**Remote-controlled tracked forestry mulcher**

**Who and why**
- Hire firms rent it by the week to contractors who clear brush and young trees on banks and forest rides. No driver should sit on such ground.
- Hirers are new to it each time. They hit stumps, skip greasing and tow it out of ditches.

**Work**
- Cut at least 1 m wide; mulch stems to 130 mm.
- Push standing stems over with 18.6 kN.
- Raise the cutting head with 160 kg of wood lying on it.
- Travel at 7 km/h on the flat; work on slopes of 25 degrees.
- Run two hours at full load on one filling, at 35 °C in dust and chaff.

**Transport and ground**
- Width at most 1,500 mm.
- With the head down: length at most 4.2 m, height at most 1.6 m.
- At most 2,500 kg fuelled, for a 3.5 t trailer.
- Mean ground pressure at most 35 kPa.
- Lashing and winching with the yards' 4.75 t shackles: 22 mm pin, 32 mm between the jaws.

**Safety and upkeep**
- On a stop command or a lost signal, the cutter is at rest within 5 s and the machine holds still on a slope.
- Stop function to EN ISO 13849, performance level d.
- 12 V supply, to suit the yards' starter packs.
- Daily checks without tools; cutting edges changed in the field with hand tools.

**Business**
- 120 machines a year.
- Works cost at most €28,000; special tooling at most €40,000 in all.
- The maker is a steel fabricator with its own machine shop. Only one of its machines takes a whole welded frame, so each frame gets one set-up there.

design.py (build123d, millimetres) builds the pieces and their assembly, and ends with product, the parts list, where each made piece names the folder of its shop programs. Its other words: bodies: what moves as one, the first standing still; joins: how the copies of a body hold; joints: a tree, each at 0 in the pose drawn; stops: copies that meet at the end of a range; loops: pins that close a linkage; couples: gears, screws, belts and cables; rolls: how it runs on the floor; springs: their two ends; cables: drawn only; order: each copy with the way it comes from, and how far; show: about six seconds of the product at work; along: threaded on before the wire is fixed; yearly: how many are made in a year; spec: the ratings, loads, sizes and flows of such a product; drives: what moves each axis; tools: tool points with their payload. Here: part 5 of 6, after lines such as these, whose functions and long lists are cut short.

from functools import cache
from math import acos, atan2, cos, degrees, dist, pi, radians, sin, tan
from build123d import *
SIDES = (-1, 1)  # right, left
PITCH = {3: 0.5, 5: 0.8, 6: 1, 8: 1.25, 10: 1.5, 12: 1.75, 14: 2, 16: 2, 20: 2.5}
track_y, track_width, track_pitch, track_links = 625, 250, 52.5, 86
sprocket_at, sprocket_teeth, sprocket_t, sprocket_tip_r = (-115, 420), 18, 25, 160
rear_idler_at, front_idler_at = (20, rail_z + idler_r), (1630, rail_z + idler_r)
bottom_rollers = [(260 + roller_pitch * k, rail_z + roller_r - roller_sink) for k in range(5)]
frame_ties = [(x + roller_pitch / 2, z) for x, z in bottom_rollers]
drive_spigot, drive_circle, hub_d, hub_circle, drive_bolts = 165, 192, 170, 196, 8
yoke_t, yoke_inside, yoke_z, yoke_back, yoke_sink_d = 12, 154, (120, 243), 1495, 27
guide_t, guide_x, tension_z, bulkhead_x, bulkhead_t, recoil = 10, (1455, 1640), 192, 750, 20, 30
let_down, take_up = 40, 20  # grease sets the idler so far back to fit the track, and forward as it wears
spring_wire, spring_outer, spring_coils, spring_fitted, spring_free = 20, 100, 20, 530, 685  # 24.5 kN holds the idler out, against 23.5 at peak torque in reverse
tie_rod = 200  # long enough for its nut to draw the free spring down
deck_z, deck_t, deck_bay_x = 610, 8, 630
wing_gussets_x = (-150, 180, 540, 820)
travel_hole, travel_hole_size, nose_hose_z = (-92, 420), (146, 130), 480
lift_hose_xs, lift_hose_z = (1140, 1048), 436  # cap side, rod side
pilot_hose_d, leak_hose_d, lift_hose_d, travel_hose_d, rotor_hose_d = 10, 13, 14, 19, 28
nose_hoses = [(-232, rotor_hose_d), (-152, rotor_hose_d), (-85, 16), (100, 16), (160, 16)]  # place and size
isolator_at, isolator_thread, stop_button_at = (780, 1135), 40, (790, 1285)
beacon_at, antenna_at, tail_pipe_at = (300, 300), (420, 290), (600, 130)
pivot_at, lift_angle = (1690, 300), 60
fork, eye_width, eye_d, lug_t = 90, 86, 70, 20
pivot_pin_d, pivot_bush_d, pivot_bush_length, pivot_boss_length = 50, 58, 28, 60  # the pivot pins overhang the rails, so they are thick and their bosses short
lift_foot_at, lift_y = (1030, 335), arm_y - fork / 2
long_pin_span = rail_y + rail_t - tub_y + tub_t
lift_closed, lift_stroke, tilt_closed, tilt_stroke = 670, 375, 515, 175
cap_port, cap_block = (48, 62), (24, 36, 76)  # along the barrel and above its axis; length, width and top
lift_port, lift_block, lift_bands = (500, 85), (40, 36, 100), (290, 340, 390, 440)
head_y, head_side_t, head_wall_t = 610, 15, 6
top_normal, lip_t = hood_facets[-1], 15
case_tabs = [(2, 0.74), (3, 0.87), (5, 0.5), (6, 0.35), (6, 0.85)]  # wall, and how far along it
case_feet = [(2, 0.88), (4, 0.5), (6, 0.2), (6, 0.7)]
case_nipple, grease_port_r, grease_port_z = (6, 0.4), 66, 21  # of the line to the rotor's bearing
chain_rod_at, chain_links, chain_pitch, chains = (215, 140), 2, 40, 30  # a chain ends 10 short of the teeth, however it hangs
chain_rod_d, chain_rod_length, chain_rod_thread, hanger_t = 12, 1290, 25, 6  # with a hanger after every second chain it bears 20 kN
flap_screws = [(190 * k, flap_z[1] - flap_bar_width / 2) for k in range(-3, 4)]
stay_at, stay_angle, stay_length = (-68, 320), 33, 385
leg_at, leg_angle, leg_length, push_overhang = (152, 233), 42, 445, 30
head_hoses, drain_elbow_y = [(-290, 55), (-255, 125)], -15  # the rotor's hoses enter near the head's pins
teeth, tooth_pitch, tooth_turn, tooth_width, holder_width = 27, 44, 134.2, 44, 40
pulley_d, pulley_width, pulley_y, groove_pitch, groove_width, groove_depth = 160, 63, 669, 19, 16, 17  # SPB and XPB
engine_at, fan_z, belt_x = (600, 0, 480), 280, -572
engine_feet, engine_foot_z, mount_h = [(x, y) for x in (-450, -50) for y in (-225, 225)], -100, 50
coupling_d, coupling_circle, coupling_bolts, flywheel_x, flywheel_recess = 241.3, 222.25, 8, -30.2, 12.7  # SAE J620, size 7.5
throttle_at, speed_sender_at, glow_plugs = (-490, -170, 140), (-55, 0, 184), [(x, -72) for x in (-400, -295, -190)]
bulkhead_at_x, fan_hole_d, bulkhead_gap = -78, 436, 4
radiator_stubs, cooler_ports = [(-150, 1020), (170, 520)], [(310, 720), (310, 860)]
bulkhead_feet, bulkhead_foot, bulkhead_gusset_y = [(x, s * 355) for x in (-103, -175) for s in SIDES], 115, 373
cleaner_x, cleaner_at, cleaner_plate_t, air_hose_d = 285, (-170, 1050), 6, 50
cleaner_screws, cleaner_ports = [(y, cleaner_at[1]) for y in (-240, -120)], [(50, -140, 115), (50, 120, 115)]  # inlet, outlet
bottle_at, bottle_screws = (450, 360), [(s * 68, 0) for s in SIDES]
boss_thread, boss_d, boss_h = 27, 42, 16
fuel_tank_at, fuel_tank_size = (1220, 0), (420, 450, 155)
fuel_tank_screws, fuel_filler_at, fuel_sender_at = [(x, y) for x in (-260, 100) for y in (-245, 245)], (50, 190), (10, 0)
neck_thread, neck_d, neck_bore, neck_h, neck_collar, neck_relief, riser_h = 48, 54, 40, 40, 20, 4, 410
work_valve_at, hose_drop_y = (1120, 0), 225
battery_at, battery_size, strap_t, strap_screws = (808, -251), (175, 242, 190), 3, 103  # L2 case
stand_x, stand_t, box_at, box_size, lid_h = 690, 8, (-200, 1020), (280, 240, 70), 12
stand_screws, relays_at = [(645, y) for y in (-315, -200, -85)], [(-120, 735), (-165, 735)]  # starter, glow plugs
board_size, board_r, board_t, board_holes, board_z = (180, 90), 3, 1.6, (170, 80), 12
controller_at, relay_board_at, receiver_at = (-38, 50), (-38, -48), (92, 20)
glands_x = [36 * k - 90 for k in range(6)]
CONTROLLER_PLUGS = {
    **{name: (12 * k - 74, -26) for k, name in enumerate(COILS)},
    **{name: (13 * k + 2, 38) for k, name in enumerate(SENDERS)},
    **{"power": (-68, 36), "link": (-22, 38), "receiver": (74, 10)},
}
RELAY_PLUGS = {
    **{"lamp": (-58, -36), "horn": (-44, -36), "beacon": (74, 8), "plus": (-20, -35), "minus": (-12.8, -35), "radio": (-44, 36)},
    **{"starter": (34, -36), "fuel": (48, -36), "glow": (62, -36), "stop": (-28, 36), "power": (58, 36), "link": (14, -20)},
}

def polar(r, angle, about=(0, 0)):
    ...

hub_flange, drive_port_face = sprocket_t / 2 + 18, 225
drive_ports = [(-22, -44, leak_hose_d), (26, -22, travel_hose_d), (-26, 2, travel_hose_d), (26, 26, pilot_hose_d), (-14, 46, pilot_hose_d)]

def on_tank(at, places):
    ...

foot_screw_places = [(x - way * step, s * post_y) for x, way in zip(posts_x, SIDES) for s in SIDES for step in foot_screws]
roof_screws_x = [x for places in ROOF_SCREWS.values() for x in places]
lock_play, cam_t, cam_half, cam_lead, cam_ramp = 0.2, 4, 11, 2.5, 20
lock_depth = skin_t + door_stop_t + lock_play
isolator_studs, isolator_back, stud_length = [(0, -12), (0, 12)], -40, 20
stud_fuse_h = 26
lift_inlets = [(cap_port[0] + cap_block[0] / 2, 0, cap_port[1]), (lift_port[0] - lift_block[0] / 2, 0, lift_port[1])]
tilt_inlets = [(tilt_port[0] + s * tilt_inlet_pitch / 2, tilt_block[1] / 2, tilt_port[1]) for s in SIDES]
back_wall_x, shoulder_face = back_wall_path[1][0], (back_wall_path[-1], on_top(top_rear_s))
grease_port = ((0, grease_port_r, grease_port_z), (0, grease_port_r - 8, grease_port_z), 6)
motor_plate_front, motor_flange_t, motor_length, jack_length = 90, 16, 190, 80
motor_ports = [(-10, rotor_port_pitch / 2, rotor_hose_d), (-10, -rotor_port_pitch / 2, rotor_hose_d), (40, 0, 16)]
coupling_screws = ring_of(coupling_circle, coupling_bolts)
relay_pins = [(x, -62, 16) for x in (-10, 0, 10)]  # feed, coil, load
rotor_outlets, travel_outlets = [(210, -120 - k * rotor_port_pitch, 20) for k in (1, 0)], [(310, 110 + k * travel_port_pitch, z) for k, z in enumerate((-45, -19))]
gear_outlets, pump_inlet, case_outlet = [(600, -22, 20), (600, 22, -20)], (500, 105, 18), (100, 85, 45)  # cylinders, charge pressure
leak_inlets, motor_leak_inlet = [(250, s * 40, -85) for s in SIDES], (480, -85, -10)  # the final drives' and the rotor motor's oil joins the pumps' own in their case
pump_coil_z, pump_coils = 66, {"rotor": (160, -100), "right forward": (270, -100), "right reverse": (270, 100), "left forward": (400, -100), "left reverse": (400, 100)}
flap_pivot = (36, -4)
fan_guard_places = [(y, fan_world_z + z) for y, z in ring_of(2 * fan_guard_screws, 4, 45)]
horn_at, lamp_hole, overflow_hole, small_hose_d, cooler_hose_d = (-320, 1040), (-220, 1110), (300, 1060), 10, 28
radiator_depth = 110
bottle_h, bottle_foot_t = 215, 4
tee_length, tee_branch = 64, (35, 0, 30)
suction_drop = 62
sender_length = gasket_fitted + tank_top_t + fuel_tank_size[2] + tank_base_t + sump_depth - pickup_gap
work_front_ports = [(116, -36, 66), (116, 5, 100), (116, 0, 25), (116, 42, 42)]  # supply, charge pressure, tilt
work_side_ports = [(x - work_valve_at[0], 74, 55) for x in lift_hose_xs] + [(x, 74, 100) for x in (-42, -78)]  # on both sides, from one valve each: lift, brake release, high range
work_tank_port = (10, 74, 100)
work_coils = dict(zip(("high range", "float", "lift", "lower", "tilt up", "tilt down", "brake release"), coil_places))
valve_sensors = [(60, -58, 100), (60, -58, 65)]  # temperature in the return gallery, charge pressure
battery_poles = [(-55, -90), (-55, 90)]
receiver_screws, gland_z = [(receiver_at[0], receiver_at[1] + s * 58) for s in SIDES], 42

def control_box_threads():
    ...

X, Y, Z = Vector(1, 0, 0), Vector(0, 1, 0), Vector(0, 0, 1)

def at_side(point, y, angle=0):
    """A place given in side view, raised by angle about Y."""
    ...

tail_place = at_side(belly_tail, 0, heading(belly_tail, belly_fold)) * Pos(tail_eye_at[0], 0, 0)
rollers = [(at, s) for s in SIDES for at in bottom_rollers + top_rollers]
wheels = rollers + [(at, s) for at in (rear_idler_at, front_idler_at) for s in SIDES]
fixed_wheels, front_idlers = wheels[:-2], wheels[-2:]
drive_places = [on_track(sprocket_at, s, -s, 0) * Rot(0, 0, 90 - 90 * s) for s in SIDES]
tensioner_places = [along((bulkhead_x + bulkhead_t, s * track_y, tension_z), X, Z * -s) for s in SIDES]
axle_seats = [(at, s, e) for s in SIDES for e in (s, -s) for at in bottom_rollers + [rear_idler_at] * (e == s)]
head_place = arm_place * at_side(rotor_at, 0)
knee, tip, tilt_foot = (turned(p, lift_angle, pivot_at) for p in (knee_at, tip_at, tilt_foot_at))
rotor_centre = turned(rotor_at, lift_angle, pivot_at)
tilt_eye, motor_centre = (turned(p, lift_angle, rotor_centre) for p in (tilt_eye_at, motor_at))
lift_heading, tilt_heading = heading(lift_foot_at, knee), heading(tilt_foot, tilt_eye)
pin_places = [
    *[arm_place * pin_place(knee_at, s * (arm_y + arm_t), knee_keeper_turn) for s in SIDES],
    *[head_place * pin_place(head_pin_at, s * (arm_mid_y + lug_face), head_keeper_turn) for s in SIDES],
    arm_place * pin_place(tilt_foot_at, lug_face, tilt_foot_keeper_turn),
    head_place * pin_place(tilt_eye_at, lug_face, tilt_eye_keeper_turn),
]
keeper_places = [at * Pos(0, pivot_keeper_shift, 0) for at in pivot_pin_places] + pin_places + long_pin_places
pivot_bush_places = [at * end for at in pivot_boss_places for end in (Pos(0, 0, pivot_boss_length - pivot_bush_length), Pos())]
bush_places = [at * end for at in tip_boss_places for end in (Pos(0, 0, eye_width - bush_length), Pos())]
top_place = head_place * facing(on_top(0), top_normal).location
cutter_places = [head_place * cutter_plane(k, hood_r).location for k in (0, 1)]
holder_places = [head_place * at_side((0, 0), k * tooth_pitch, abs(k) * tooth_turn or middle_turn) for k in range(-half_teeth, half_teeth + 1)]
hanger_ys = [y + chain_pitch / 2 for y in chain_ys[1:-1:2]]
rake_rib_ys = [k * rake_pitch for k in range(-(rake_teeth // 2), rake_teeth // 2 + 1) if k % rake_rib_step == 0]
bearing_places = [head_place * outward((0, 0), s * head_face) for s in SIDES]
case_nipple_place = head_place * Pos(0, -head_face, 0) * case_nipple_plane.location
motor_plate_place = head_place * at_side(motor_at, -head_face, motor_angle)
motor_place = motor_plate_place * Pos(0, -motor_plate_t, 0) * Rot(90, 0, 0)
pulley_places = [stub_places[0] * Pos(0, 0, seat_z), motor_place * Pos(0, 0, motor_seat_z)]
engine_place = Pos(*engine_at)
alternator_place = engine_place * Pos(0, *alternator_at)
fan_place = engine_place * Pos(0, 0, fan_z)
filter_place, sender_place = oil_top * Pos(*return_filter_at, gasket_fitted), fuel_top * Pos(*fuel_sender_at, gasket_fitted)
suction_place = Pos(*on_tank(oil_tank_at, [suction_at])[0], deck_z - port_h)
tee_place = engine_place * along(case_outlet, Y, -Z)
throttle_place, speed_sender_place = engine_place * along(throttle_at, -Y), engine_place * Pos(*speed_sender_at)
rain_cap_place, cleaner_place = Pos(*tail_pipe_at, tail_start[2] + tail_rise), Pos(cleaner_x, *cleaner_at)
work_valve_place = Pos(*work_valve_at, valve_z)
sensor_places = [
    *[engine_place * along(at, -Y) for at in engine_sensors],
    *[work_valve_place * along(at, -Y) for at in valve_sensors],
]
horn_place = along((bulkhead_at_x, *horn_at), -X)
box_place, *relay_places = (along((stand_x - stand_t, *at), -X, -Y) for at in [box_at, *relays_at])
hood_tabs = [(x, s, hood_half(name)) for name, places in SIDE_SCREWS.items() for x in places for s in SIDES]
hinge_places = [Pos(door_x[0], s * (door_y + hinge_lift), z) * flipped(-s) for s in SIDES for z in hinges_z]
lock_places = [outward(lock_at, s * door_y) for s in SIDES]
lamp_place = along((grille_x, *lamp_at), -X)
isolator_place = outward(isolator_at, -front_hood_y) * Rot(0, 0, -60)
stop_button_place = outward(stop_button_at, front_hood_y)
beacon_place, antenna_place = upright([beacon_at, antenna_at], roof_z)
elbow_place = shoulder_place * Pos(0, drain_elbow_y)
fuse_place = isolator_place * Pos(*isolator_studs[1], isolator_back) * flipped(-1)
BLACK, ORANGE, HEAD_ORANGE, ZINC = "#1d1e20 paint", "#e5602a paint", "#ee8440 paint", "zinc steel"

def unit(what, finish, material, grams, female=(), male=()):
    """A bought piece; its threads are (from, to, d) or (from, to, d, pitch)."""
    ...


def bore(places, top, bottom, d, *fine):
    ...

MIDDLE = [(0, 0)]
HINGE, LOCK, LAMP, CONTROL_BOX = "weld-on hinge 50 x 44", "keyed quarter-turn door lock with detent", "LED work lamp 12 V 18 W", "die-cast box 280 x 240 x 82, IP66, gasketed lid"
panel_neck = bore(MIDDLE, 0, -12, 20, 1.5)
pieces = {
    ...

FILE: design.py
    "Filler cap": unit("vented filler cap M48 x 2 with its seal", "black plastic", "PA6-GF30", 60, bore(MIDDLE, -16, 0, neck_thread, 2)),
    "Sensor": unit("screw-in temperature or pressure sender with its sealing ring, M12 x 1.5, 5 V", "brass", "brass", 55, male=bore(MIDDLE, 0, -12, 12, 1.5)),
    "Work valve": unit("open-centre valve bank 20 l/min, relief at 200 bar: proportional lift with load-holding and float valves, tilt; on charge pressure, high range and track brake release with hand pump; seven coils 12 V 1.2 A", ZINC, "steel", 20000, [(at, tuple(Vector(at) + Y * 16), 12, 1.5) for at in valve_sensors]),
    "Battery": unit("lead starter battery 12 V 60 Ah, case L2", "black plastic", "PP", 15000),
    "Control box": unit(CONTROL_BOX, "light grey paint", "aluminium", 1700, [(*thread, 1.5) if thread[2] == 20 else thread for thread in control_box_threads()]),
    "Control lid": unit(CONTROL_BOX, "light grey paint", "aluminium", 850),
    "Receiver": unit("safety radio receiver 2.4 GHz, 12 V 2 W, serial output and two monitored stop relays 4 A in series (PL d)", "black plastic", "ABS", 160),
    "Gland": unit("cable gland M20 x 1.5 with multi-hole insert, IP68", "black plastic", "PA6", 12, male=bore(MIDDLE, 0, -7, 20, 1.5)),
    "Toggle latch": unit("adjustable weld-on toggle latch 100 mm", "stainless steel", "stainless steel 304", 70),
    "Tall catch": unit("weld-on latch catch, 25 mm", "stainless steel", "stainless steel 304", 25),
    "Low catch": unit("weld-on latch catch, 9 mm", "stainless steel", "stainless steel 304", 8),
    "Hinge leaf": unit(HINGE, "blackened steel", "mild steel S235", 60),
    "Hinge flap": unit(HINGE, "blackened steel", "mild steel S235", 38),
    "Lock body": unit(LOCK, "chrome", "zinc", 70, male=bore(MIDDLE, 0, 0.5 - lock_depth, 22, 1.5)),
    "Lock handle": unit(LOCK, "chrome", "zinc", 85, bore(MIDDLE, -lock_depth - cam_t, 0, 5)),
    "Isolator nut": unit("panel nut M40 x 1.5", ZINC, "steel", 22, bore(MIDDLE, 0, 5, isolator_thread, 1.5)),
    "Panel nut": unit("panel nut M20 x 1.5", ZINC, "steel", 7, bore(MIDDLE, 0, 5, 20, 1.5)),
    "Work lamp": unit(LAMP, "black paint", "aluminium", 380, male=panel_neck),
    "Lamp lens": unit(LAMP, "#c9ced2 plastic", "PC", 60),
    "Beacon": unit("low LED warning beacon 12 V 6 W", "#f0a020 plastic", "PC", 180, male=panel_neck),
    "Antenna": unit("puck antenna 2.4 GHz", "black plastic", "ASA", 70, male=panel_neck),
    "Isolator": unit("battery isolator switch 12 V 250 A", "black plastic", "PA6-GF30", 260, male=bore(MIDDLE, 0, -12, isolator_thread, 1.5) + bore(isolator_studs, isolator_back, isolator_back - stud_length, 8)),
    "Stud fuse": unit("stud-mounted fuse 30 A, M8", "black plastic", "PA6-GF30", 30, bore(MIDDLE, 0, stud_length + 3, 8)),
    "Stop button": unit("emergency stop button 22 mm, latching, NC contact 10 A", "red plastic", "PA6", 70, male=bore(MIDDLE, 0, -14, 22, 1.5)),
}
pieces["Chain rod"]["threads"] = [
    {"male": True, "d": chain_rod_d, "pitch": PITCH[chain_rod_d], "from": [0, 0, s * chain_rod_length / 2], "to": [0, 0, s * (chain_rod_length / 2 - chain_rod_thread)]} for s in SIDES
]
pieces["Tank boss"]["threads"] = [{"male": False, "d": boss_thread, "pitch": 2, "from": [0, 0, 0], "to": [0, 0, boss_h]}]


# ---------------------------------------------------------------- joins and bodies


def one(name, k=0):
    return f"{name}-{k + 1}"


def run(name, count, group=0):
    """That many copies in a row; group counts such rows."""
    return [one(name, group * count + k) for k in range(count)]


def joined(how, a, others):
    return [[a, b, how] for b in others]


def wheel_name(k):
    return one("Roller", k) if k < len(rollers) else one("Idler", k - len(rollers))


def axle_name(k):
    return one("Axle", k) if k < len(fixed_wheels) else one("Yoke axle", k - len(fixed_wheels))


def cap_names(k):
    return run("Dirt cap", 2, k) if k < len(fixed_wheels) else run("Yoke cap", 2, k - len(fixed_wheels))


def seat_names(s, e):
    return [one("Axle seat", k) for k, (_, *side) in enumerate(axle_seats) if side == [s, e]]


SIDE_NAMES, BOTH = ("right", "left"), range(2)
per_side = len(rollers) // 2
wheel_joints = [f"{side} roller {k + 1}" for side in SIDE_NAMES for k in range(per_side)] + [f"{side} {end} idler" for end in ("rear", "front") for side in SIDE_NAMES]
wheel_sides = [SIDES.index(s) for _, s in wheels]
pin_names = run("Pivot pin", 2) + run("Pin", len(pin_places)) + run("Long pin", 2)
head_sides = ["Drive side-1", "Idle side-1"]
frame_sides = [[one("Outer frame side", k), one("Inner frame side", k)] for k in BOTH]
stubs = ["Drive stub-1", "Idle stub-1"]
oil_walls = ["Oil tank wall-1", "Gauge wall-1"]
rotor_bearings = [["Flange bearing-1", "Bearing insert-1"], ["Floating bearing-1", "Floating insert-1"]]
carriers = [["Right carrier-1", "Right inner carrier-1"], ["Left inner carrier-1", "Left carrier-1"]]
rake_ribs = run("Rake rib", len(rake_rib_ys))
nipple_names = run("Angle nipple", 2) + run("Grease nipple", len(pin_names) - 2)

joins = [
    *joined("weld", "Belly-1", [*run("Tub side", 2), *run("Guard bar", 4), "Tail lug-1", "Tail tube-1"]),
    *joined("weld", "Deck-1", [*run("Tub side", 2), *run("Hood tab", len(hood_tabs)), *run("Corner tab", 2), *run("Battery stop", 2)]),
    *joined("weld", "Nose tube-1", run("Rail", 2) + run("Nose lug", 2)),
    *joined("weld", "Tail tube-1", run("Tub side", 2)),
    *joined("weld", "Tub baffle-1", ["Belly-1", *run("Tub side", 2)]),
    *[[one("Engine bracket", k), one("Tub side", k % 2), "weld"] for k in range(len(engine_feet))],
    *joined("weld", "Torque tube-1", run("Arm", 2) + run("Pivot boss", 2) + run("Tilt foot lug", 2)),
    *[[bush, one(seat, k), "press"] for seat, name in (("Pivot boss", "Pivot bush"), ("Tip boss", "Bush")) for k in BOTH for bush in run(name, 2, k)],
    *[join for k in range(len(wheels)) for join in joined("press", wheel_name(k), run("Outer ring", 2, k) + run("Wheel seal", 2, k)) + joined("press", axle_name(k), run("Inner ring", 2, k))],
    *joined("weld", "Rotor hood-1", ["Lip bar-1", "Back wall-1", *run("Head rib", 2), *run("Tilt rib", 2), *head_sides]),
    *joined("weld", "Back wall-1", [*run("Head rib", 2), *run("Tilt rib", 2), *head_sides, *run("Head lug", 4), *run("Tilt lug", 2)]),
    *joined("weld", "Head bar-1", ["Head lug-2", "Head lug-4", *run("Tilt lug", 2)]),
    ["Jack lug-1", "Drive side-1", "weld"],
    ["Rear case wall-1", "Front case wall-1", "weld"],
    *[
        [one(name, k), "Rear case wall-1" if wall == 6 and part > 0.5 else "Front case wall-1", "weld"]
        for name, tabs in (("Lid tab", case_tabs), ("Case foot", case_feet))
        for k, (wall, part) in enumerate(tabs)
    ],
    *joined("weld", "Lip bar-1", run("Chain hanger", len(hanger_ys))),
    *joined("linked", "Chain rod-1", run("Chain", chains)),
    *joined("weld", "Push rake-1", ["Push bar-1", *run("Push horn", 2)]),
    *[join for rib in rake_ribs for join in joined("weld", rib, ["Push rake-1", "Push bar-1"])],
    *joined("weld", "Shield wall-1", ["Shield flange-1", "Shield lid-1"]),
    *joined("weld", "Drum-1", run("Drum disc", 4) + run("Holder", teeth)),  # the finished rotor is balanced with welded weights, which are not drawn
    *[join for k in range(teeth) for join in joined("solder", one("Tooth", k), run("Carbide tip", 2, k))],  # silver-brazed by induction
    *joined("weld", "Tail pipe-1", ["Silencer-1", "Rain cap-1"]),
    *joined("weld", "Cooler bulkhead-1", run("Bulkhead gusset", 2)),
    ["Battery pad-1", "Battery strap-1", "glue"],
    *[join for wall in oil_walls for join in joined("weld", wall, ["Oil tank base-1", "Oil tank top-1"])],
    *[join for wall in run("Fuel tank wall", 2) for join in joined("weld", wall, ["Fuel tank base-1", "Fuel tank top-1"])],
    [*oil_walls, "weld"],
    [*run("Fuel tank wall", 2), "weld"],
    *joined("weld", "Oil tank base-1", ["Suction port-1", "Tank baffle-1", "Tank boss-1"]),
    *joined("weld", "Sump wall-1", ["Fuel tank base-1", "Sump floor-1"]),
    ["Tank boss-2", "Sump floor-1", "weld"],
    ["Tank baffle-1", "Oil tank wall-1", "weld"],
    ["Tank boss-3", "Gauge wall-1", "weld"],
    *joined("weld", "Oil riser-1", ["Oil tank top-1", "Filler neck-1"]),
    *joined("weld", "Filler riser-1", ["Fuel tank top-1", "Filler neck-2"]),
    *joined("weld", "Front hood-1", ["Front wall-1", *run("Hood ledge", 2)]),
    *joined("weld", "Cross rail-1", [*run("Roof rail", 2), "Cleaner plate-1"]),
    *joined("weld", "Cooler hood-1", run("Toggle latch", 4)),
    *joined("weld", "Front hood-1", run("Toggle latch", 4, 1)),
    *joined("weld", "Engine hood-1", run("Tall catch", 4) + run("Low catch", 4) + run("Door stop", 2) + run("Hinge leaf", 4)),
    *joined("weld", "Cowl top-1", run("Cowl side", 2)),
]
for k, s in enumerate(SIDES):
    joins += [
        *joined("weld", one("Tub side", k), [*run("Cross tube", 3), one("Tub boss", k), *run("Wing gusset", len(wing_gussets_x), k)]),
        *joined("weld", one("Rail", k), ["Cross tube-2", "Cross tube-3", one("Rail doubler", k), one("Rail boss", k)]),
        *joined("weld", one("Inner frame side", k), [*run("Cross tube", 3), one("Drive plate", k), *seat_names(s, -s)]),
        *joined("weld", one("Outer frame side", k), seat_names(s, s)),
        *joined("weld", one("Yoke", k), run("Yoke seat", 2, k)),
        *joined("weld", one("Frame top", k), [*frame_sides[k], one("Spring bulkhead", k), one("Drive plate", k), one("Drive gusset", k)]),
        *joined("weld", one("Spring bulkhead", k), frame_sides[k]),
        *[[guide, side, "weld"] for guide, side in zip(run("Yoke guide", 2, k), frame_sides[k][::-s])],
        [one("Drive gusset", k), one("Drive plate", k), "weld"],
        *joined("weld", carriers[k][0], [carriers[k][1], one("Carrier nose", k), *run("Roller bracket", 6, k)[::2], *run("Carrier nut", 6, k)[::2]]),
        *joined("weld", carriers[k][1], [one("Carrier nose", k), *run("Roller bracket", 6, k)[1::2], *run("Carrier nut", 6, k)[1::2]]),
        *joined("weld", one("Arm", k), [one("Tip boss", k), one("Cheek stub", k)]),
        [one("Cheek", k), one("Cheek stub", k), "weld"],
        [one("Skid", k), one("Skid plate", k), "weld"],
        [one("Wrap ring", k), one("Slot filler", k), "weld"],
        *joined("weld", one("Push horn", k), [one("Push stay", k), one("Push leg", k), "Push bar-1"]),
        [one("Push stay", k), one("Push spacer", k), "weld"],
        [one("Push leg", k), one("Push spacer", k + 2), "weld"],
        [stubs[k], one("Drum disc", 2 * k), "press"],
        [stubs[k], one("Drum disc", 2 * k + 1), "weld"],
        [stubs[k], rotor_bearings[k][1], "press"],
        *joined("weld", one("Roof rail", k), run("Roof sleeve", len(roof_screws_x), k)),
        *joined("weld", one("Rear post", k), ["Hoop bar-1", one("Roof rail", k), one("Post foot", k), *run("Post sleeve", 2, k)]),
        *joined("weld", one("Front post", k), ["Hoop bar-2", one("Roof rail", k), one("Post foot", k + 2)]),
        *joined("weld", one("Door", k), run("Hinge flap", 2, k)),
        *joined("press", one("Door stop", k), run("Door buffer", 2, k)),
    ]


def pin_set(k):
    return [pin_names[k], one("Keeper", k), *run("Keeper bolt", 2, k), nipple_names[k]]


bodies = {
    "chassis": ["Belly-1"],
    **{joint: [wheel_name(k), *run("Outer ring", 2, k), *run("Wheel seal", 2, k)] for k, joint in enumerate(wheel_joints)},
    "arms": [
        "Torque tube-1", *[copy for name in ("Arm", "Pivot boss", "Tip boss", "Cheek stub", "Cheek", "Tilt foot lug") for copy in run(name, 2)],
        *run("Pivot bush", 4), *run("Bush", 4), *pin_set(2), *pin_set(3), *pin_set(6),
    ],
    "tilt barrel": ["Tilt barrel-1"],
    "tilt rod": ["Tilt rod-1"],
    "head": [
        *[one(name) for name in ("Rotor hood", "Back wall", "Lip bar", "Drive side", "Idle side", "Head bar", "Rear case wall", "Front case wall", "Belt lid", "Chain rod")],
        *[one(name) for name in ("Push bar", "Push rake", "Motor plate", "Jack lug", "Jack bolt", "Rotor motor", "Rotor belt", "Drain elbow", "Elbow nut")],
        *[one(name) for name in ("Flange bearing", "Floating bearing", "Bearing nipple", "Rear flap", "Flap bar", "Shield flange", "Shield wall", "Shield lid", "Long nipple")],
        *run("Chain hanger", len(hanger_ys)), *run("Flap bolt", len(flap_screws)), *run("Wrap ring bolt", 6), *run("Slot filler", 2), *run("Shield bolt", 4), *rake_ribs,
        *[copy for name in ("Head rib", "Tilt rib", "Tilt lug", "Counter cutter", "Skid", "Skid plate", "Chain rod nut", "Push stay", "Push leg", "Push horn", "Wrap ring", "Motor bolt") for copy in run(name, 2)],
        *[copy for name in ("Head lug", "Push spacer", "Push shim", "Push bolt", "Push nut", "Motor plate washer", "Motor plate bolt", "Case foot", "Case bolt") for copy in run(name, 4)],
        *run("Lid tab", len(case_tabs)), *run("Lid screw", len(case_tabs)), *run("Top panel", 3), *run("Panel screw", 12), *run("Cutter bolt", 8), *run("Skid bolt", 6),
        *run("Chain", chains), *run("Bearing bolt", 8), *run("Cutter washer", 8), *run("Skid washer", 6), *run("Large grommet", 2, 1), *pin_set(4), *pin_set(5), *pin_set(7),
    ],
    "rotor": [
        "Drum-1", *run("Drum disc", 4), *stubs, *run("Holder", teeth), *run("Tooth", teeth), *run("Carbide tip", 2 * teeth), *run("Tooth washer", teeth), *run("Tooth screw", teeth),
        "Bearing insert-1", "Floating insert-1", "Rotor pulley-1", "Rotor key-1", "End washer-1", "Lock washer-1", "End bolt-1",
    ],
    "rotor motor": ["Motor shaft-1", "Motor pulley-1", "Motor key-1", "End washer-2", "Lock washer-2", "End bolt-2"],
    "crankshaft": ["Crankshaft-1", "Coupling-1", *run("Coupling bolt", len(coupling_screws)), "Pump shaft-1"],
    "fan": ["Fan-1"],
    "alternator": ["Alternator rotor-1"],
    "rain flap": ["Rain flap-1"],
}
for k, side in enumerate(SIDE_NAMES):
    front = len(fixed_wheels) + k
    bodies |= {
        f"{side} sprocket": [one("Final drive hub", k), one("Sprocket", k), *run("Sprocket screw", drive_bolts, k)],
        f"{side} recoil": [one("Tensioner", k), one("Tensioner nut", k)],
        f"{side} adjuster": [*[one(name, k) for name in ("Yoke", "Tensioner ram", "Tensioner bolt", "Yoke axle")], *run("Yoke seat", 2, k), *run("Inner ring", 2, front), *cap_names(front), *run("Yoke screw", 2, k)],
        f"{side} lift barrel": [one("Lift barrel", k)],
        f"{side} lift rod": [one("Lift rod", k)],
        f"{side} door": [one("Door", k), *run("Hinge flap", 2, k), one("Lock body", k), one("Lock nut", k)],
        f"{side} lock": [one("Lock handle", k), one("Lock cam", k), one("Cam screw", k)],
    }


# ---------------------------------------------------------------- joints


def xyz(point, y=0):
    return [point[0], y, point[1]]


def way(angle):
    """A direction in side view."""
    return Vector(xyz(polar(1, angle)))


def joint(name, kind, on, at, axis, moves=None, **more):
    return {"name": name, "type": kind, "on": on, "moves": moves or name, "at": list(at), "axis": list(axis), **more}


def travel(a, b, closed_length, stroke):
    return [closed_length - dist(a, b), closed_length + stroke - dist(a, b)]


def swing(pivot, foot, eye, closed_length, stroke):
    """How far a cylinder from foot to eye turns its link, from one end of its stroke to the other."""
    a, b = dist(pivot, foot), dist(pivot, eye)
    drawn, *ends = (degrees(acos((a * a + b * b - c * c) / (2 * a * b))) for c in (dist(foot, eye), closed_length + stroke, closed_length))
    return [int(10 * (drawn - end)) / 10 for end in ends]


joints = [
    joint("lift", "hinge", "chassis", xyz(pivot_at), -Y, "arms", range=swing(pivot_at, lift_foot_at, knee, lift_closed, lift_stroke)),
    joint("tilt", "hinge", "arms", xyz(tip), -Y, "head", range=swing(tip, tilt_foot, tilt_eye, tilt_closed, tilt_stroke)),
    joint("rotor", "hinge", "head", xyz(rotor_centre), Y),
    joint("rotor motor", "hinge", "head", xyz(motor_centre, -pulley_y), Y),
    joint("tilt barrel", "hinge", "arms", xyz(tilt_foot), -Y),
    joint("tilt rod", "slide", "tilt barrel", xyz(tilt_eye), way(tilt_heading), range=travel(tilt_foot, tilt_eye, tilt_closed, tilt_stroke)),
    joint("crankshaft", "hinge", "chassis", engine_at, X),
    joint("fan", "hinge", "chassis", (fan_place * Pos(belt_x, 0, 0)).position, X),
    joint("alternator", "hinge", "chassis", (alternator_place * Pos(belt_x, 0, 0)).position, X),
    joint("rain flap", "hinge", "chassis", (rain_cap_place * Pos(0, *flap_pivot)).position, -X, range=[0, 70], holds_by="load"),
]
for k, (side, s) in enumerate(zip(SIDE_NAMES, SIDES)):
    joints += [
        joint(f"{side} sprocket", "hinge", "chassis", xyz(sprocket_at, s * track_y), Y),
        joint(f"{side} recoil", "slide", "chassis", tensioner_places[k].position, X, range=[-recoil, 0]),
        joint(f"{side} adjuster", "slide", f"{side} recoil", (yoke_back, s * track_y, tension_z), X, range=[-let_down, take_up], holds_by=[one("Tensioner", k), one("Tensioner ram", k)]),
        joint(f"{side} lift barrel", "hinge", "chassis", xyz(lift_foot_at, s * lift_y), -Y),
        joint(f"{side} lift rod", "slide", f"{side} lift barrel", xyz(knee, s * lift_y), way(lift_heading), range=travel(lift_foot_at, knee, lift_closed, lift_stroke)),
        joint(f"{side} door", "hinge", "chassis", hinge_places[2 * k].position, Z * s, range=[0, 165], after={f"{side} lock": 90}, holds_by="hand"),
        joint(f"{side} lock", "hinge", f"{side} door", lock_places[k].position, Y, range=[0, 90], holds_by=[one("Lock body", k), one("Lock handle", k)]),
    ]
joints += [
    joint(name, "hinge", f"{SIDE_NAMES[k]} adjuster" if at == front_idler_at else "chassis", xyz(at, s * track_y), Y)
    for name, (at, s), k in zip(wheel_joints, wheels, wheel_sides)
]

# ---------------------------------------------------------------- order of assembly

AHEAD, ABOVE = way(lift_angle), way(lift_angle + 90)  # of the head and the lift frame


def put(names, towards=None, far=0, **more):
    step = {"put": [names] if isinstance(names, str) else list(names), **more}
    return step if towards is None else step | {"from": list(towards), "travel": far}


def group(name, steps, towards=None, far=0, **more):
    """Builds the steps aside, and puts them in as one."""
    return [{"group": name, "steps": steps}, put(f"@{name}", towards, far, **more)]


def out_of(place, axis=Z):
    return (place * Pos(axis)).position - place.position


def each_side(name, count, far, sign=1):
    """Copies that come straight from their own side, the right ones first."""
    return [put(run(name, count, k), Y * s * sign, far) for k, s in enumerate(SIDES)]


def singly(names, towards, far):
    return [put(name, towards, far) for name in names]


def from_both(names, far, sign=1):
    """Copies that lie on the right and the left by turns."""
    return [put(names[k::2], Y * s * sign, far) for k, s in enumerate(SIDES)]


def wheel_steps(k):
    (outer, other_outer), (inner, other_inner) = run("Outer ring", 2, k), run("Inner ring", 2, k)
    return [put(wheel_name(k)), put([outer, inner], -Y, 35), put(axle_name(k), Y, 170), put([other_outer, other_inner], Y, 60), *from_both(run("Wheel seal", 2, k), 40), *from_both(cap_names(k), 40)]


def wheel(k, towards, far):
    return group(wheel_joints[k], wheel_steps(k), towards, far) + from_both(run("Axle bolt", 2, k), 35)


def pinned(k):
    at = keeper_places[k]
    pin, keeper, *bolts, nipple = pin_set(k)
    return [put(pin, out_of(at), long_pin_span + 5), put(keeper, out_of(at, Y), 15), put([*bolts, nipple], out_of(at), 25)]


def tank(name, *walls):
    return [put(f"{name} base-1"), *singly(walls, Z, 620), put(f"{name} top-1", Z, 20)]


def track_frame(k, s):
    return [
        put(one("Inner frame side", k)), put(seat_names(s, -s), Y * s, 20), put(one("Drive plate", k), Y * s, 20), put(one("Frame top", k), Y * s, 20), put(one("Spring bulkhead", k), Y * s, 20),
        *group(f"{SIDE_NAMES[k]} outer side", [put(one("Outer frame side", k)), put(seat_names(s, s), Y * -s, 20)], Y * s, 20),
        put(run("Yoke guide", 2, k), -Z, 60), put(one("Drive gusset", k), Z, 300),
    ]


def recoil_unit(k):
    front = len(fixed_wheels) + k
    return [
        put([one("Tensioner", k), one("Tensioner ram", k)]), put(one("Recoil spring", k), -X, spring_fitted + tie_rod + 10),
        *group(f"{SIDE_NAMES[k]} yoke", [put(one("Yoke", k)), *from_both(run("Yoke seat", 2, k), 20, -1)], X, 20), put(one("Tensioner bolt", k), X, 40),
        *group(wheel_joints[front], wheel_steps(front), X, 160), *from_both(run("Yoke screw", 2, k), 40),
    ]


chassis_order = [
    put("Belly-1"), put(run("Guard bar", 4), Z, 20), *each_side("Tub side", 1, 20), put(run("Cross tube", 3), Y, 900), *each_side("Tub boss", 1, 20),
    *from_both(run("Engine bracket", 4), 20, -1), *each_side("Wing gusset", len(wing_gussets_x), 20),
    *[step for k, s in enumerate(SIDES) for step in group(f"{SIDE_NAMES[k]} rail", [put(one("Rail", k)), put(one("Rail doubler", k), Y * s, 20), put(one("Rail boss", k), Y * -s, 20)], Y * s, 150)],
    put("Nose tube-1", -Z, 110), put(run("Nose lug", 2), X, 60), put("Tail tube-1", out_of(tail_place), 60), put("Tail lug-1", -out_of(tail_place), 20),
    put("Tub baffle-1", Z, 460), put("Deck-1", Z, 20), put(run("Hood tab", len(hood_tabs)) + run("Battery stop", 2), Z, 20), put(run("Corner tab", 2), -Z, 20),
    *[step for k, s in enumerate(SIDES) for step in group(f"{SIDE_NAMES[k]} track frame", track_frame(k, s), Y * s, 50)],
    put(run("Belly guard", 2), -Z, 20), put(run("Guard bolt", 8), -Z, 30), put(run("Large grommet", 2) + run("Small grommet", 3), X, 20),
]

lift_order = [
    *group("lift frame", [
        put("Torque tube-1"), put(run("Tilt foot lug", 2), way(lift_angle + 42), 60), *each_side("Pivot boss", 1, 100), *each_side("Arm", 1, 40), *each_side("Tip boss", 1, 70),
        *each_side("Cheek stub", 1, 20, -1), *each_side("Cheek", 1, 20, -1), *[put(one("Bush", k), -out_of(at), eye_width + 5) for k, at in enumerate(bush_places)],
        *[put(one("Pivot bush", k), -out_of(at), pivot_boss_length + 5) for k, at in enumerate(pivot_bush_places)],
    ], X, 200),
    *pinned(0), *pinned(1),
    *[step for k in BOTH for step in (put([one("Lift barrel", k), one("Lift rod", k)], way(lift_heading + 90), 130), *pinned(8 + k), *pinned(2 + k))],
    put(["Tilt barrel-1", "Tilt rod-1"], Z, 150), *pinned(6),
]

track_order = []
for k, s in enumerate(SIDES):
    first_top = k * per_side + len(bottom_rollers)
    track_order += [
        *group(f"{SIDE_NAMES[k]} tensioner", recoil_unit(k), X, 1120), put(one("Tensioner nut", k), path=[[-tie_rod, 0, 0], [0, 0, -160]]),
        *[step for n in range(k * per_side, first_top) for step in wheel(n, -Z, 100)], *wheel(len(rollers) + k, -Z, 210),
        put(run("Frame tie", len(frame_ties), k), -Z, 60), *from_both(run("Tie bolt", 2 * len(frame_ties), k), 35),
        put([one("Final drive", k), one("Final drive hub", k)], Y * s, 350), *singly(run("Drive bolt", drive_bolts, k), Y * -s, 35),
        put(one("Sprocket", k), Y * s, 130), put(run("Sprocket screw", drive_bolts, k), Y * s, 45),
        *group(f"{SIDE_NAMES[k]} carrier", [
            put(carriers[k][0]), put(carriers[k][1], Y, 20), put(one("Carrier nose", k), Z, 30),
            *from_both(run("Roller bracket", 6, k), 20), *from_both(run("Carrier nut", 6, k), 20, -1),
        ], Z, 300),
        *from_both(run("Carrier bolt", 6, k), 30), *[step for n in range(first_top, (k + 1) * per_side) for step in wheel(n, Z, 100)],
        put(run("Access cover", 2, k), Y * s, 20), put(run("Cover bolt", 4, k), Y * s, 20),
        put(one("Track", k), in_place="wound"),  # endless: levered over the wheels with the tensioner let down
    ]

bay_order = [
    *group("fuel tank", [
        *tank("Fuel tank", *run("Fuel tank wall", 2)), put("Filler riser-1", Z, 20), put("Filler neck-2", Z, 20),
        *singly(["Sump wall-1", "Sump floor-1", "Tank boss-2", "Drain plug-2"], -Z, 20), put("Filler cap-2", Z, 20),
        put("Sender gasket-1", Z, 20), put("Fuel sender-1", Z, sender_length + 10), put(run("Sender washer", 5), Z, 30), put(run("Sender bolt", 5), Z, 30),
    ], Z, 400),
    put(run("Fuel tank bolt", 4), Z, 20), put(run("Engine mount", 4), Z, 20),
    *group("power unit", [
        put(["Engine-1", "Crankshaft-1"]), put("Coupling-1", X, 50), put(run("Coupling bolt", coupling_bolts), X, 40), put("Pump plate-1", X, 20), put(run("Pump plate bolt", 8), X, 40),
        put(["Pump stack-1", "Pump shaft-1"], X, 60), put(run("Pump bolt", 2), X, 32), put("Return tee-1", Y, 20),
        put(["Water pump-1", "Fan-1"], -X, 80), put(run("Water pump bolt", 2), -X, 25), put(run("Sensor", 2), -Y, 20),
        put("Throttle actuator-1", -Y, 20), put("Speed sender-1", Z, 40),
        *group("exhaust", [put("Silencer-1"), put("Tail pipe-1", X, 40), put(["Rain cap-1", "Rain flap-1"], Z, 30)], Z, 30), put(run("Silencer bolt", 2), Z, 22),
        put("Silencer stay-1", X, 20), put(run("Stay bolt", 4), X, 20),
    ], path=[[0, 0, 5], [-20, 0, 0], [0, 0, 29], [-560, 0, 0], [0, 0, 400]]),
    *singly(run("Engine bolt", 4), Z, 35),
    put(["Alternator-1", "Alternator rotor-1"], path=[[0, 50, 0], [0, 0, 150], [0, 400, 0]]), put(run("Alternator bolt", 2), -X, 25),
    put("Fan belt-1", in_place="wound"),  # endless: passed over the fan with the alternator slid in

    *group("coolers", [
        put("Cooler bulkhead-1"), put(run("Bulkhead gusset", 2), -X, 130), put([*run("Cooler grommet", 2), *run("Lamp grommet", 2), "Intake grommet-1"], X, 20),
        put("Horn-1", -X, 20), put("Horn bolt-1", X, 20), put("Radiator-1", -X, 40), put(run("Radiator bolt", 4), X, 20), put("Oil cooler-1", -X, 20), put(run("Cooler bolt", 4), -X, 40),
    ], -X, 320),
    *[put(one("Bulkhead bolt", k), path=[[0, 0, 345], [0, y / 2, 0]]) for k, (_, y) in enumerate(bulkhead_feet)],
    *[put(one("Fan guard", k), path=[[30, 0, 0], [0, s * 60, 0], [0, 0, 90], [0, s * 200, 0], [0, 0, 45], [0, s * 250, 0]]) for k, s in enumerate(SIDES)],
    *[put(one("Fan guard bolt", k), path=[[25, 0, 0], [0, y / 2, 0], [0, 0, 100], [0, 2 * y, 0]]) for k, (y, _) in enumerate(fan_guard_places)],
    put("Valve shelf-1", Z, 130), *[put(run("Shelf shim", 4)[k::2], X * s, 30) for k, s in enumerate(SIDES)], *each_side("Shelf bolt", 2, 20, -1),
    put("Work valve-1", Z, 170), put(run("Valve bolt", 4), Z, 20), put(run("Sensor", 2, 1), -Y, 14),
    put("Box stand-1", Z, 20), put(run("Stand bolt", len(stand_screws)), Z, 20), put(["Starter relay-1", "Glow relay-1"], -X, 20), put(run("Relay screw", 2), -X, 20),
    *group("controls", [
        put("Control box-1"), put(run("Gland", len(glands_x)), -Z, 20), put(["Controller board-1", "Relay board-1", "Receiver-1"], -X, 70),
        put(run("Board screw", 8) + run("Receiver screw", 2), -X, 70), put("Control lid-1", -X, 20), put(run("Control lid screw", 4), -X, 30),
    ], Z, 300),
    put(run("Box bolt", 4), X, 25),
    *group("oil tank", [
        *tank("Oil tank", oil_walls[0], "Tank baffle-1", oil_walls[1]), put(["Suction port-1", "Tank boss-1"], -Z, 20), put("Tank boss-3", -X, 20), put("Oil riser-1", Z, 20), put("Filler neck-1", Z, 20),
        put("Drain plug-1", -Z, 20), put("Strainer-1", -Z, 280), put("Sight glass-1", -X, 20), put("Filler cap-1", Z, 20),
        put("Filter gasket-1", Z, 20), put("Return filter-1", Z, 270), put(run("Filter washer", 2), Z, 20), put(run("Filter bolt", 2), Z, 25),
    ], Z, 700),
    put(run("Oil tank bolt", 4), Z, 20), put("Battery-1", Z, 20), *group("strap", [put("Battery strap-1"), put("Battery pad-1", -Z, 20)], Z, 200), put(run("Strap bolt", 2), Z, 20),
    put("Coolant bottle-1", Z, 20), put(run("Bottle bolt", 2), Z, 20),
]

rotor_order = [
    put("Drum-1"),
    *[step for k, s in enumerate(SIDES) for step in singly(run("Drum disc", 2, k), Y * s, 120)],
    *[put(one("Holder", k), out_of(at), 30) for k, at in enumerate(holder_places)],
    *[put(stub, Y * s, 120) for stub, s in zip(stubs, SIDES)],
    *[
        step
        for k, at in enumerate(holder_places)
        for step in (
            *group(f"tooth {k + 1}", [put(one("Tooth", k)), put(run("Carbide tip", 2, k), out_of(at, X), 15)], out_of(at), 60),
            *singly([one("Tooth washer", k), one("Tooth screw", k)], -out_of(at, X), 80),
        )
    ],
    *[step for k, s in enumerate(SIDES) for step in group(f"{SIDE_NAMES[k]} wrap ring", [put(one("Wrap ring", k)), put(one("Slot filler", k), Y * s, 20)], Y * s, 130)],
]

head_order = [
    put("Rotor hood-1"), put("Lip bar-1", way(lift_angle + top_normal), 20), put(run("Chain hanger", len(hanger_ys)), out_of(top_place), 40), put("Back wall-1", -AHEAD, 100),
    *each_side("Tilt rib", 1, 570), *each_side("Head rib", 1, 420), *[put(side, Y * s, 20) for side, s in zip(head_sides, SIDES)],
    *group("head mount", [put("Head bar-1"), *each_side("Tilt lug", 1, 320), *[put(one("Head lug", 2 * k + 1), Y * s, 20) for k, s in enumerate(SIDES)]], -AHEAD, 120),
    put(["Head lug-1", "Head lug-3"], -AHEAD, 80), put("Jack lug-1", -Y, 20), put("Jack bolt-1", out_of(motor_plate_place, X), 60),
    put(run("Large grommet", 2, 1), -AHEAD, 20), put("Drain elbow-1", out_of(elbow_place), 35),
    put("Elbow nut-1", path=[list(out_of(elbow_place) * -35), list(out_of(top_place, X) * 112), list(out_of(top_place) * 150)]),
    *[step for k, at in enumerate(cutter_places) for step in (put(one("Counter cutter", k), -out_of(at), 60), put(run("Cutter washer", 4, k), out_of(at), 20), put(run("Cutter bolt", 4, k), out_of(at), 22))],
    *group("rotor", rotor_order, -ABOVE, 400), *each_side("Wrap ring bolt", 3, 30),
    *[step for k, s in enumerate(SIDES) for step in (put(rotor_bearings[k], Y * s, 140), put(run("Bearing bolt", 4, k), Y * s, 35))],
    *group("bearing cover", [put("Shield flange-1"), *singly(["Shield wall-1", "Shield lid-1"], Y, 20)], Y, 60), put(run("Shield bolt", 4), Y, 60), put("Long nipple-1", ABOVE, 35),
    put("Motor plate-1", -Y, 130), put(run("Motor plate washer", 4), -Y, 20), put(run("Motor plate bolt", 4), -Y, 35),
    put(["Rotor motor-1", "Motor shaft-1"], -Y, 330), put(run("Motor bolt", 2), -Y, 35),
    *[put(key, out_of(at, Y), 12) for key, at in zip(("Rotor key-1", "Motor key-1"), pulley_places)],
    put(["Rotor pulley-1", "Motor pulley-1"], -Y, 80), put(run("End washer", 2), -Y, 25), put(run("Lock washer", 2), -Y, 25), put(run("End bolt", 2), -Y, 35),
    put("Rotor belt-1", in_place="wound"),  # endless: laid on with the motor slid in
    *group("belt case", [put("Front case wall-1"), put("Rear case wall-1", -Y, 120), put(run("Case foot", 4), Y, 20), put(run("Lid tab", len(case_tabs)), -Y, 20)], -Y, 120),
    put("Bearing nipple-1", out_of(case_nipple_place), 20),
    put(run("Case bolt", 4), -Y, 130), put("Belt lid-1", -Y, 20), put(run("Lid screw", len(case_tabs)), -Y, 20), put(run("Top panel", 3), out_of(top_place), 30), put(run("Panel screw", 12), out_of(top_place), 20),
    *[step for k, s in enumerate(SIDES) for step in group(f"{SIDE_NAMES[k]} skid", [put(one("Skid", k)), put(one("Skid plate", k), Y * s, 60)], Y * s, 150)],
    *each_side("Skid washer", 3, 20), *each_side("Skid bolt", 3, 30),
    put("Rear flap-1", -AHEAD, 20), put("Flap bar-1", -AHEAD, 20), put(run("Flap bolt", len(flap_screws)), -AHEAD, 25),
    put(run("Chain", chains), AHEAD, 60), put("Chain rod-1", Y, 1310), *each_side("Chain rod nut", 1, 25),
    *group("push frame", [
        put("Push bar-1"), put("Push rake-1", ABOVE, 20), put(rake_ribs, AHEAD, 60), *each_side("Push horn", 1, 20), *each_side("Push stay", 1, 60, -1), *each_side("Push leg", 1, 60, -1),
        *[put(run("Push spacer", 2, k), -way(lift_angle + angle), 45) for k, angle in enumerate((stay_angle, leg_angle))],
    ], ABOVE, 120),
    put(run("Push shim", 4), ABOVE, 80), *each_side("Push bolt", 2, 85), *each_side("Push nut", 2, 30, -1),
]

enclosure_order = [
    *group("enclosure frame", [
        put("Hoop bar-1"), *each_side("Rear post", 1, 50), put(run("Roof rail", 2), X, 20), put(run("Front post", 2), X, 20), put("Hoop bar-2", Z, 50), put(run("Post foot", 4), -Z, 20),
        put(run("Roof sleeve", 2 * len(roof_screws_x)), Z, 45), put(run("Post sleeve", 4), -X, 45), put("Cross rail-1", Z, 50), put("Cleaner plate-1", X, 20),
    ], Z, 800),
    *[put(one("Foot bolt", k), path=[[0, 0, 60], [0, y / 2, 0]]) for k, (_, y) in enumerate(foot_screw_places)],
    put("Air cleaner-1", path=[[100, 0, 0], [0, -420, 0]]), put(run("Cleaner bolt", 2), -X, 20),
    *group("grille", [put("Grille-1"), put(["Work lamp-1", "Lamp lens-1"], -X, 20), put("Panel nut-1", X, 20)], -X, 50), put(run("Grille screw", 4), -X, 20),
    put("Rear hood-1", Z, 760), *group("cooler hood", [put("Cooler hood-1"), *each_side("Toggle latch", 2, 20)], Z, 830),
    *group("front hood", [
        put("Front hood-1"), put("Front wall-1", X, 20), *each_side("Hood ledge", 1, 20, -1), *[put(run("Toggle latch", 2, k + 2), Y * s, 20) for k, s in enumerate(SIDES)],
        put("Isolator-1", -Y, 65), put("Isolator nut-1", Y, 65), put(["Stud fuse-1", "Stud nut-1"], Y, 25), put("Stop button-1", Y, 50), put("Lock nut-3", -Y, 50),
    ], Z, 980),
    put("Filter hatch-1", Z, 20), put(run("Hatch screw", 4), Z, 20),
    *group("engine hood", [
        put("Engine hood-1"), *each_side("Tall catch", 2, 20), *each_side("Low catch", 2, 20), *each_side("Door stop", 1, 20, -1), *each_side("Door", 1, 20),
        *[put([one("Hinge leaf", k), one("Hinge flap", k)], Y * SIDES[k // 2], 20) for k in range(4)],
        *[put([one("Lock body", k), one("Lock handle", k)], Y * s, 20) for k, s in enumerate(SIDES)],
        *each_side("Lock nut", 1, 20, -1), *each_side("Lock cam", 1, 20, -1), *each_side("Cam screw", 1, 20, -1),
        *each_side("Door buffer", 2, 20, -1), put(["Beacon-1", "Antenna-1"], Z, 20), put(["Panel nut-2", "Panel nut-3"], -Z, 20),
    ], Z, 830),
    put(run("Roof screw", 2 * len(roof_screws_x)), Z, 20), *from_both(run("Hood screw", len(hood_tabs)), 20), *each_side("Corner washer", 1, 20), *each_side("Corner bolt", 1, 20),
    *group("cowl", [put("Cowl top-1"), *each_side("Cowl side", 1, 20)], Z, 450), *each_side("Cowl screw", 2, 12), put(run("Nose screw", 2), X, 20),
]

order = chassis_order + lift_order + track_order + bay_order + enclosure_order + group("head", head_order, X, 400) + pinned(4) + pinned(5) + pinned(7)

#
# 12 V, 55 A alternator and 60 Ah battery, through the isolator: starter (25 mm2) and, behind a 30 A stud fuse, relay board (4 mm2).
#   From the starter's post, each through its own fused 70 A relay (6 mm2): starter solenoid 40 A, glow plugs 30 A.
#   Relay board, behind its 25 A fuse: work lamp 1.5 A, horn 3 A; behind a further 3 A fuse, receiver 0.2 A and the stop chain.
#   Stop chain: stop button, the receiver's two stop relays and the main relay's coil in series, with no processor in it.
#   The receiver opens it on the handset's stop, or 0.5 s after the signal is lost, and keeps it open until the handset is reset.
# 12 V behind the main relay, 16 A: fuel solenoid 1 A, coils of the starter and glow relays 0.5 A each, beacon 0.5 A, controller.
#   Controller: thirteen coils of 1.2 A (five on the pumps, seven on the valve, throttle), seven at most at a time, since high range
#   is given only with the rotor off. Each has its own two-core cable and low-side driver, and is fed through the high-side switch
#   of its function (RAILS), which is on only while that function is asked for: one earthed core or shorted driver moves nothing.
#   The processor reads back every switched core and every high-side switch, and leaves a rail off, or drops it, when one reads wrong.
#   Without current the swash plates spring to zero and shut their loops, so that the rotor (1.7 kg m2) stops on its motor's
#   brake valve in under 4 s; the track brakes close, both final drives fall to low range, and the load-holding valves lock the cylinders.
# 5 V, 0.5 A, from the controller's regulator: processor, and the senders for coolant, engine oil, hydraulic oil, charge pressure
#   and fuel on analogue inputs, and for engine speed on a timer. Loss of charge pressure (a burst hose) stops the engine.
#   As the engine droops under 2,800 rpm the controller swings the track pumps back, then the rotor's: all ask 115 N m at most.
# Oil: a closed loop to the rotor (77 l/min) and one to each track (40). Only the gear pumps draw on the tank, 45 l/min of its 41 l:
#   31 charge the loops and gather in the pumps' case, with the leak and flushing oil of the three motors; 14 work the cylinders,
#   and join them at the case's outlet. All 45 return through cooler and filter, where 9.5 kW cool them by 8 K.
#   One valve gives charge pressure to the range ports of both final drives, so that they shift together and only when told.
# Hose ends and clips are not drawn; cables of one loom share a path, and those to the hoods part at plugs


def cable(d, *corners, finish="black rubber", on="chassis", bend=3.5):
    """Runs from corner to corner with bends of so many diameters; a body's name among the corners carries those after it."""
    points, owners = [], []
    for corner in corners:
        if isinstance(corner, str):
            on = corner
        else:
            points.append(Vector(corner))
            owners.append(on)
    legs = [b - a for a, b in zip(points, points[1:])]
    cut = [0] + [bend * d * tan(radians(a.get_angle(b)) / 2) for a, b in zip(legs, legs[1:])] + [0]
    fits = [min(1, 0.98 * leg.length / (cut[k] + cut[k + 1] + 1e-9)) for k, leg in enumerate(legs)]
    through = []
    for k, (point, body) in enumerate(zip(points, owners)):
        for leg, sign in [(leg, sign) for leg, sign in ((k - 1, -1), (k, 1)) if 0 <= leg < len(legs)]:
            ahead = legs[leg].normalized()
            through.append([body, list(point + ahead * sign * cut[k] * min(fits[max(k - 1, 0) : k + 1])), list(ahead)])
    return {"d": d, "finish": finish, "through": through}


def spots(place, *points):
    return [(place * Pos(*point)).position for point in points]


def on_side(point, s):
    return (point[0], s * point[1], point[2])


def level(point, x):
    """Straight ahead of a port or behind it, at x."""
    return (x, point.Y, point.Z)


lane_y, lane_rise, cooler_face = 252, 40, bulkhead_at_x + 10 - radiator_depth
(return_y, cooler_in_z), (_, cooler_out_z) = cooler_ports
(filter_inlet,), (strainer_end,) = spots(filter_place, (-75, 0, 40)), spots(suction_place, (45, 0, -suction_drop))
case_end, return_end = spots(tee_place, (0, 0, tee_length), tee_branch)
suction_end, motor_leak_end, *gear_ends = spots(engine_place, pump_inlet, motor_leak_inlet, *gear_outlets)
tank_port, *valve_ends = spots(work_valve_place, work_tank_port, *work_front_ports)
return_drop, return_z = (980, 215), 335

cables = [
    cable(40, strainer_end, strainer_end + X * 60, suction_end - X * 60, suction_end),
    *[cable(d, start, level(start, x), level(end, x), end, bend=4.5) for d, x, start, end in zip((16, 10), (1325, 1375), gear_ends, valve_ends)],
    cable(19, tank_port, (tank_port.X, return_drop[1], tank_port.Z), (*return_drop, tank_port.Z), (*return_drop, return_z), (return_end.X, return_end.Y, return_z), return_end),
    cable(cooler_hose_d, case_end, case_end + Y * 100, (560, 240, 570), (450, 250, cooler_in_z), (250, return_y, cooler_in_z), (cooler_face, return_y, cooler_in_z)),
    cable(cooler_hose_d, (cooler_face, return_y, cooler_out_z), (60, return_y, cooler_out_z), (200, return_y, 1250), level(filter_inlet, 560), filter_inlet),
]
for side, s, drive_place, leak_end in zip(SIDE_NAMES, SIDES, drive_places, spots(engine_place, *leak_inlets)):
    *lift_ends, brake, shift = spots(work_valve_place, *[on_side(p, s) for p in work_side_ports])
    starts = [
        (leak_end, (leak_end.X, s * 180, leak_end.Z)),
        *[(port, port - X * 70) for port in spots(engine_place, *[on_side(p, s) for p in travel_outlets])],
        *[
            (port, (port.X, s * y, port.Z), (x, s * y, port.Z), (x, s * 268, port.Z - 20), (x, s * 268, sprocket_at[1] + z + lane_rise))
            for port, x, y, (_, z, _) in zip((brake, shift), (956, 940), (175, 150), drive_ports[3:])
        ],
    ]
    for start, (*port, d) in zip(starts, drive_ports):
        (end,) = spots(drive_place, (*port, drive_port_face))
        cables.append(cable(d, *start, *[(x, s * lane_y, end.Z + rise) for x, rise in ((670, lane_rise), (90, lane_rise), (0, 0), (end.X, 0))], end))
    barrel_place = at_side(lift_foot_at, s * lift_y, lift_heading)
    for port, inlet, turn in zip(lift_ends, lift_inlets, ((150, 0, cap_port[1]), (70, 20, lift_port[1] + 10))):
        drop = [(port.X, s * hose_drop_y, z) for z in (port.Z, lift_hose_z)]
        cables.append(cable(lift_hose_d, port, *drop, f"{side} lift barrel", *spots(barrel_place, turn, inlet)))


def sagging(y):
    """Out through the nose, over the torque tube and up to the head, with the length that it needs when the head is down."""
    return [(1510, y, nose_hose_z), "arms", (1630, y, 375), (1800, y, 365), (1970, y, 445), "head"]


def motor_port(k):
    return spots(motor_place, (*motor_ports[k][:2], -motor_length - 20))[0]


# The rotor's hoses are compact spiral DN19, which bends to 120; each ends in a swept steel elbow on the motor
tilt_place = at_side(tilt_foot, 0, tilt_heading)
*rotor_ys, drain_y, tilt_a, tilt_b = (y for y, _ in nose_hoses)
for k, (start, nose_y, (y, z)) in enumerate(zip(spots(engine_place, *rotor_outlets), rotor_ys, head_hoses)):
    port, (entry,) = motor_port(1 - k), spots(head_place, (back_wall_x + head_wall_t / 2, y, z))
    corner = Vector(port.X, y, port.Z)
    cables.append(cable(rotor_hose_d, start, level(start, 1120), (1360, nose_y, nose_hose_z), *sagging(nose_y), entry + (entry - corner).normalized() * 70, corner, port, bend=4.5))
cables += [
    cable(
        16, motor_leak_end, motor_leak_end + X * 60, (1250, drain_y, 510), (1380, drain_y, nose_hose_z), *sagging(drain_y),
        *spots(head_place, *[(back_wall_x - 13, drain_elbow_y, z) for z in (60, 190)]), *spots(elbow_place, (-80, 0, 24), (-45, 0, 24)),
    ),
    cable(16, *spots(elbow_place, (0, 0, -30), (0, 0, -120)), motor_port(2) + Y * 70, motor_port(2), on="head"),
    *[
        cable(
            16, start, start + X * 45, (1385, y, nose_hose_z), *sagging(y)[:3], "tilt barrel",
            *spots(tilt_place, (-30, y, -80), (120, y, -80), (inlet[0], y, inlet[2]), inlet),
        )
        for start, y, inlet in zip(valve_ends[2:], (tilt_a, tilt_b), tilt_inlets)
    ],
    cable(6, *spots(case_nipple_place, (0, 0, -5.5), (0, 0, -50)), *spots(bearing_places[0], (0, 100, grease_port_z), grease_port[0]), on="head"),  # grease
]

# Coolant and air, in moulded hoses but for the steel charge pipe under the silencer, and fuel
stub_x, (top_stub, bottom_stub) = bulkhead_at_x + 30, radiator_stubs
(air_in, air_out), (sender_x, sender_y) = spots(cleaner_place, *cleaner_ports), on_tank(fuel_tank_at, [fuel_sender_at])[0]
fuel_y, fuel_z, sender_top = -110, 360, sender_place.position.Z + 24
feed, leak_off = (
    [*[(x, y, sender_top - 8) for x, y in ((sender_x + aside, sender_y - 16), (sender_x + aside, fuel_y - aside), (985, fuel_y - aside))], (920, fuel_y - aside, fuel_z)]
    for aside in (-6, 6)
)
cables += [
    cable(36, (stub_x, *top_stub), *spots(engine_place, (-480, -50, top_stub[1] - engine_at[2]), (-480, -50, 420))),
    cable(36, (stub_x, *bottom_stub), (150, *bottom_stub), (150, 105, bottom_stub[1])),
    cable(small_hose_d, (bulkhead_at_x - 60, 175, overflow_hole[1]), (bulkhead_at_x - 60, *overflow_hole), (0, *overflow_hole), (120, 380, 900), (*bottle_at, 900), (*bottle_at, deck_z + bottle_h)),
    cable(air_hose_d, level(air_in, bulkhead_at_x - 10), air_in),
    cable(air_hose_d, air_out, level(air_out, 25), *spots(engine_place, (-575, 165, 350), (-420, 165, 350))),
    cable(36, *spots(engine_place, (-358, 165, 410), (-358, 165, 455), (-358, -110, 455), (-358, -110, 325)), finish="stainless steel"),
    cable(10, *feed, (645, -195, fuel_z), (625, -195, 520), *spots(engine_place, (-110, -195, 280), (-190, -150, 280), (-190, -150, 240))),
    cable(10, *spots(engine_place, (-227, -150, 200), (-300, -150, 200), (-300, -135, 135), (-340, -135, 135))),
    cable(10, *spots(engine_place, (-380, -170, 170), (-380, -215, 170)), (520, -215, 640), (625, -208, 520), (645, -208, fuel_z), *leak_off[::-1]),
]


def from_plug(board_at, plug):
    x, y = board_at[0] + plug[0], board_at[1] + plug[1]
    return spots(box_place, (x, y, board_z + board_t), (x, y, gland_z))


def from_box(gland, board_at, plug):
    """From a plug on a board out through a gland, and down to where the looms part."""
    x, edge = glands_x[gland], -box_size[1] / 2
    lead = 18 if abs(board_at[0] + plug[0] - x) > 10 else 11
    return [*from_plug(board_at, plug), *spots(box_place, (x, edge + lead, gland_z), (x, loom_z - box_at[1], gland_z))]


def from_relays(gland, name):
    return from_box(gland, relay_board_at, RELAY_PLUGS[name])


def from_controller(gland, name):
    return from_box(gland, controller_at, CONTROLLER_PLUGS[name])


def down_on(point, drop=30):
    return [Vector(point) + Z * drop, point]


def into(place, z, lead=30):
    """Along a fitting's axis to its end at z."""
    return spots(place, (0, 0, z + lead * (1 if z > 0 else -1)), (0, 0, z))


loom_z = 800
plus_pole, minus_pole = ((x, y, deck_z + battery_size[2] - 2) for x, y in on_tank(battery_at, battery_poles))
starter_post, starter_plug, glow_post = spots(engine_place, (-150, 150, 95), (-110, 150, 95), (*glow_plugs[-1], 362))
rearward, forward = [(575, -310, 760), (560, -310, 630), (150, -310, 630)], [(708, -250, loom_z)]  # along the deck, under the door; through the stand
to_lamp, to_roof = [*rearward, (60, -290, 1000), (-5, *lamp_hole)], [*rearward, (150, -380, 1100), (150, -380, 1230), (170, -250, 1275), (*on_tank(beacon_at, [(40, -120)])[0], 1275)]
to_pumps = [(590, -235, 760), (590, -235, 590), (700, -150, 590)]
to_valves = [*to_pumps, (975, -150, 590), (985, -100, 830)]
battery_stud, load_stud = (isolator_place * Pos(*stud) for stud in isolator_studs)
RED = "red rubber"
for name, place, load in zip(("starter", "glow"), relay_places, ([(540, 60, 700), *down_on(starter_plug, 90)], [(540, -100, 880), *down_on(glow_post, 40)])):
    fed, coil, switched = ([pin, pin - Z * 28, pin - Z * 28 - X * 35, (610, pin.Y, 700)] for pin in spots(place, *relay_pins))
    cables += [
        cable(5, *fed, (575, 60, 690), *down_on(starter_post, 80), finish=RED),
        cable(4, *from_relays(2, name), (595, -190, 780), *coil[::-1]),
        cable(5, *switched, *load, finish=RED),
    ]
for name, (x, y) in pump_coils.items():
    end, lead = spots(engine_place, (x, y, pump_coil_z), (x, 1.3 * y, pump_coil_z))
    cables.append(cable(4, *from_controller(3, name), *to_pumps, (end.X - 25, -150, 590), *[(end.X - 25, lead.Y, 590)] * (y > 0), lead, end))
cables += [
    cable(11, plus_pole, Vector(plus_pole) + Z * 60, (isolator_at[0], -285, 1000), *into(battery_stud, isolator_back - stud_length, 50), finish=RED),
    cable(11, *spots(load_stud, (11, 0, isolator_back - 7), (60, 0, isolator_back - 7)), (712, -200, 1000), (712, -30, 900), (640, 40, 740), (560, 120, 700), *down_on(starter_post, 100), finish=RED),
    cable(11, minus_pole, Vector(minus_pole) + Z * 50, (660, -128, 848), *down_on(spots(engine_place, (-45, -100, 147))[0], 150)),
    cable(8, *spots(engine_place, (-215, 150, 70), (-290, 150, 70), (-370, 165, 165), (-425, 165, 165)), finish=RED),
    cable(6, *from_relays(1, "plus"), *forward, (708, -275, isolator_at[1]), *into(fuse_place, stud_fuse_h, 45), finish=RED),
    cable(6, *from_relays(1, "minus"), (705, -150, loom_z), (712, -155, 845), *down_on(minus_pole, 47)),
    cable(5, *from_relays(0, "lamp"), *to_lamp, (-130, *lamp_hole), *into(lamp_place, -12, 50)),
    cable(5, *from_relays(0, "horn"), *to_lamp, (-170, *lamp_hole), *into(horn_place, 44, 48)),
    cable(5, *from_relays(0, "beacon"), *to_roof, *into(beacon_place, -12, 25)),
    cable(5, *from_relays(2, "fuel"), *rearward[:2], *spots(engine_place, (-440, -310, 150), (-440, -220, 140), (-440, -170, 140))),
    cable(5, *from_relays(2, "stop"), *forward, (708, -250, 1240), (735, -200, 1270), (735, 0, 1315), (735, 315, 1315), *into(stop_button_place, -45, 25)),
    *[cable(4, *from_controller(4, name), *to_valves, *down_on(spots(work_valve_place, (x, y, 196))[0], 45)) for name, (x, y) in work_coils.items()],
    cable(4, *from_controller(3, "throttle"), *rearward[:2], *into(throttle_place, 70, 70)),
    cable(4, *from_controller(5, "engine speed"), (570, -200, 790), *into(speed_sender_place, 36, 60)),
    cable(4, *from_controller(5, "coolant"), (470, -240, 770), *into(sensor_places[0], 36, 60)),
    cable(4, *from_controller(5, "engine oil"), (575, -260, 760), (540, -228, 620), (300, -222, 610), *into(sensor_places[1], 36, 60)),
    cable(4, *from_controller(5, "oil temperature"), *to_valves, (1170, -110, 800), *into(sensor_places[2], 36, 25)),
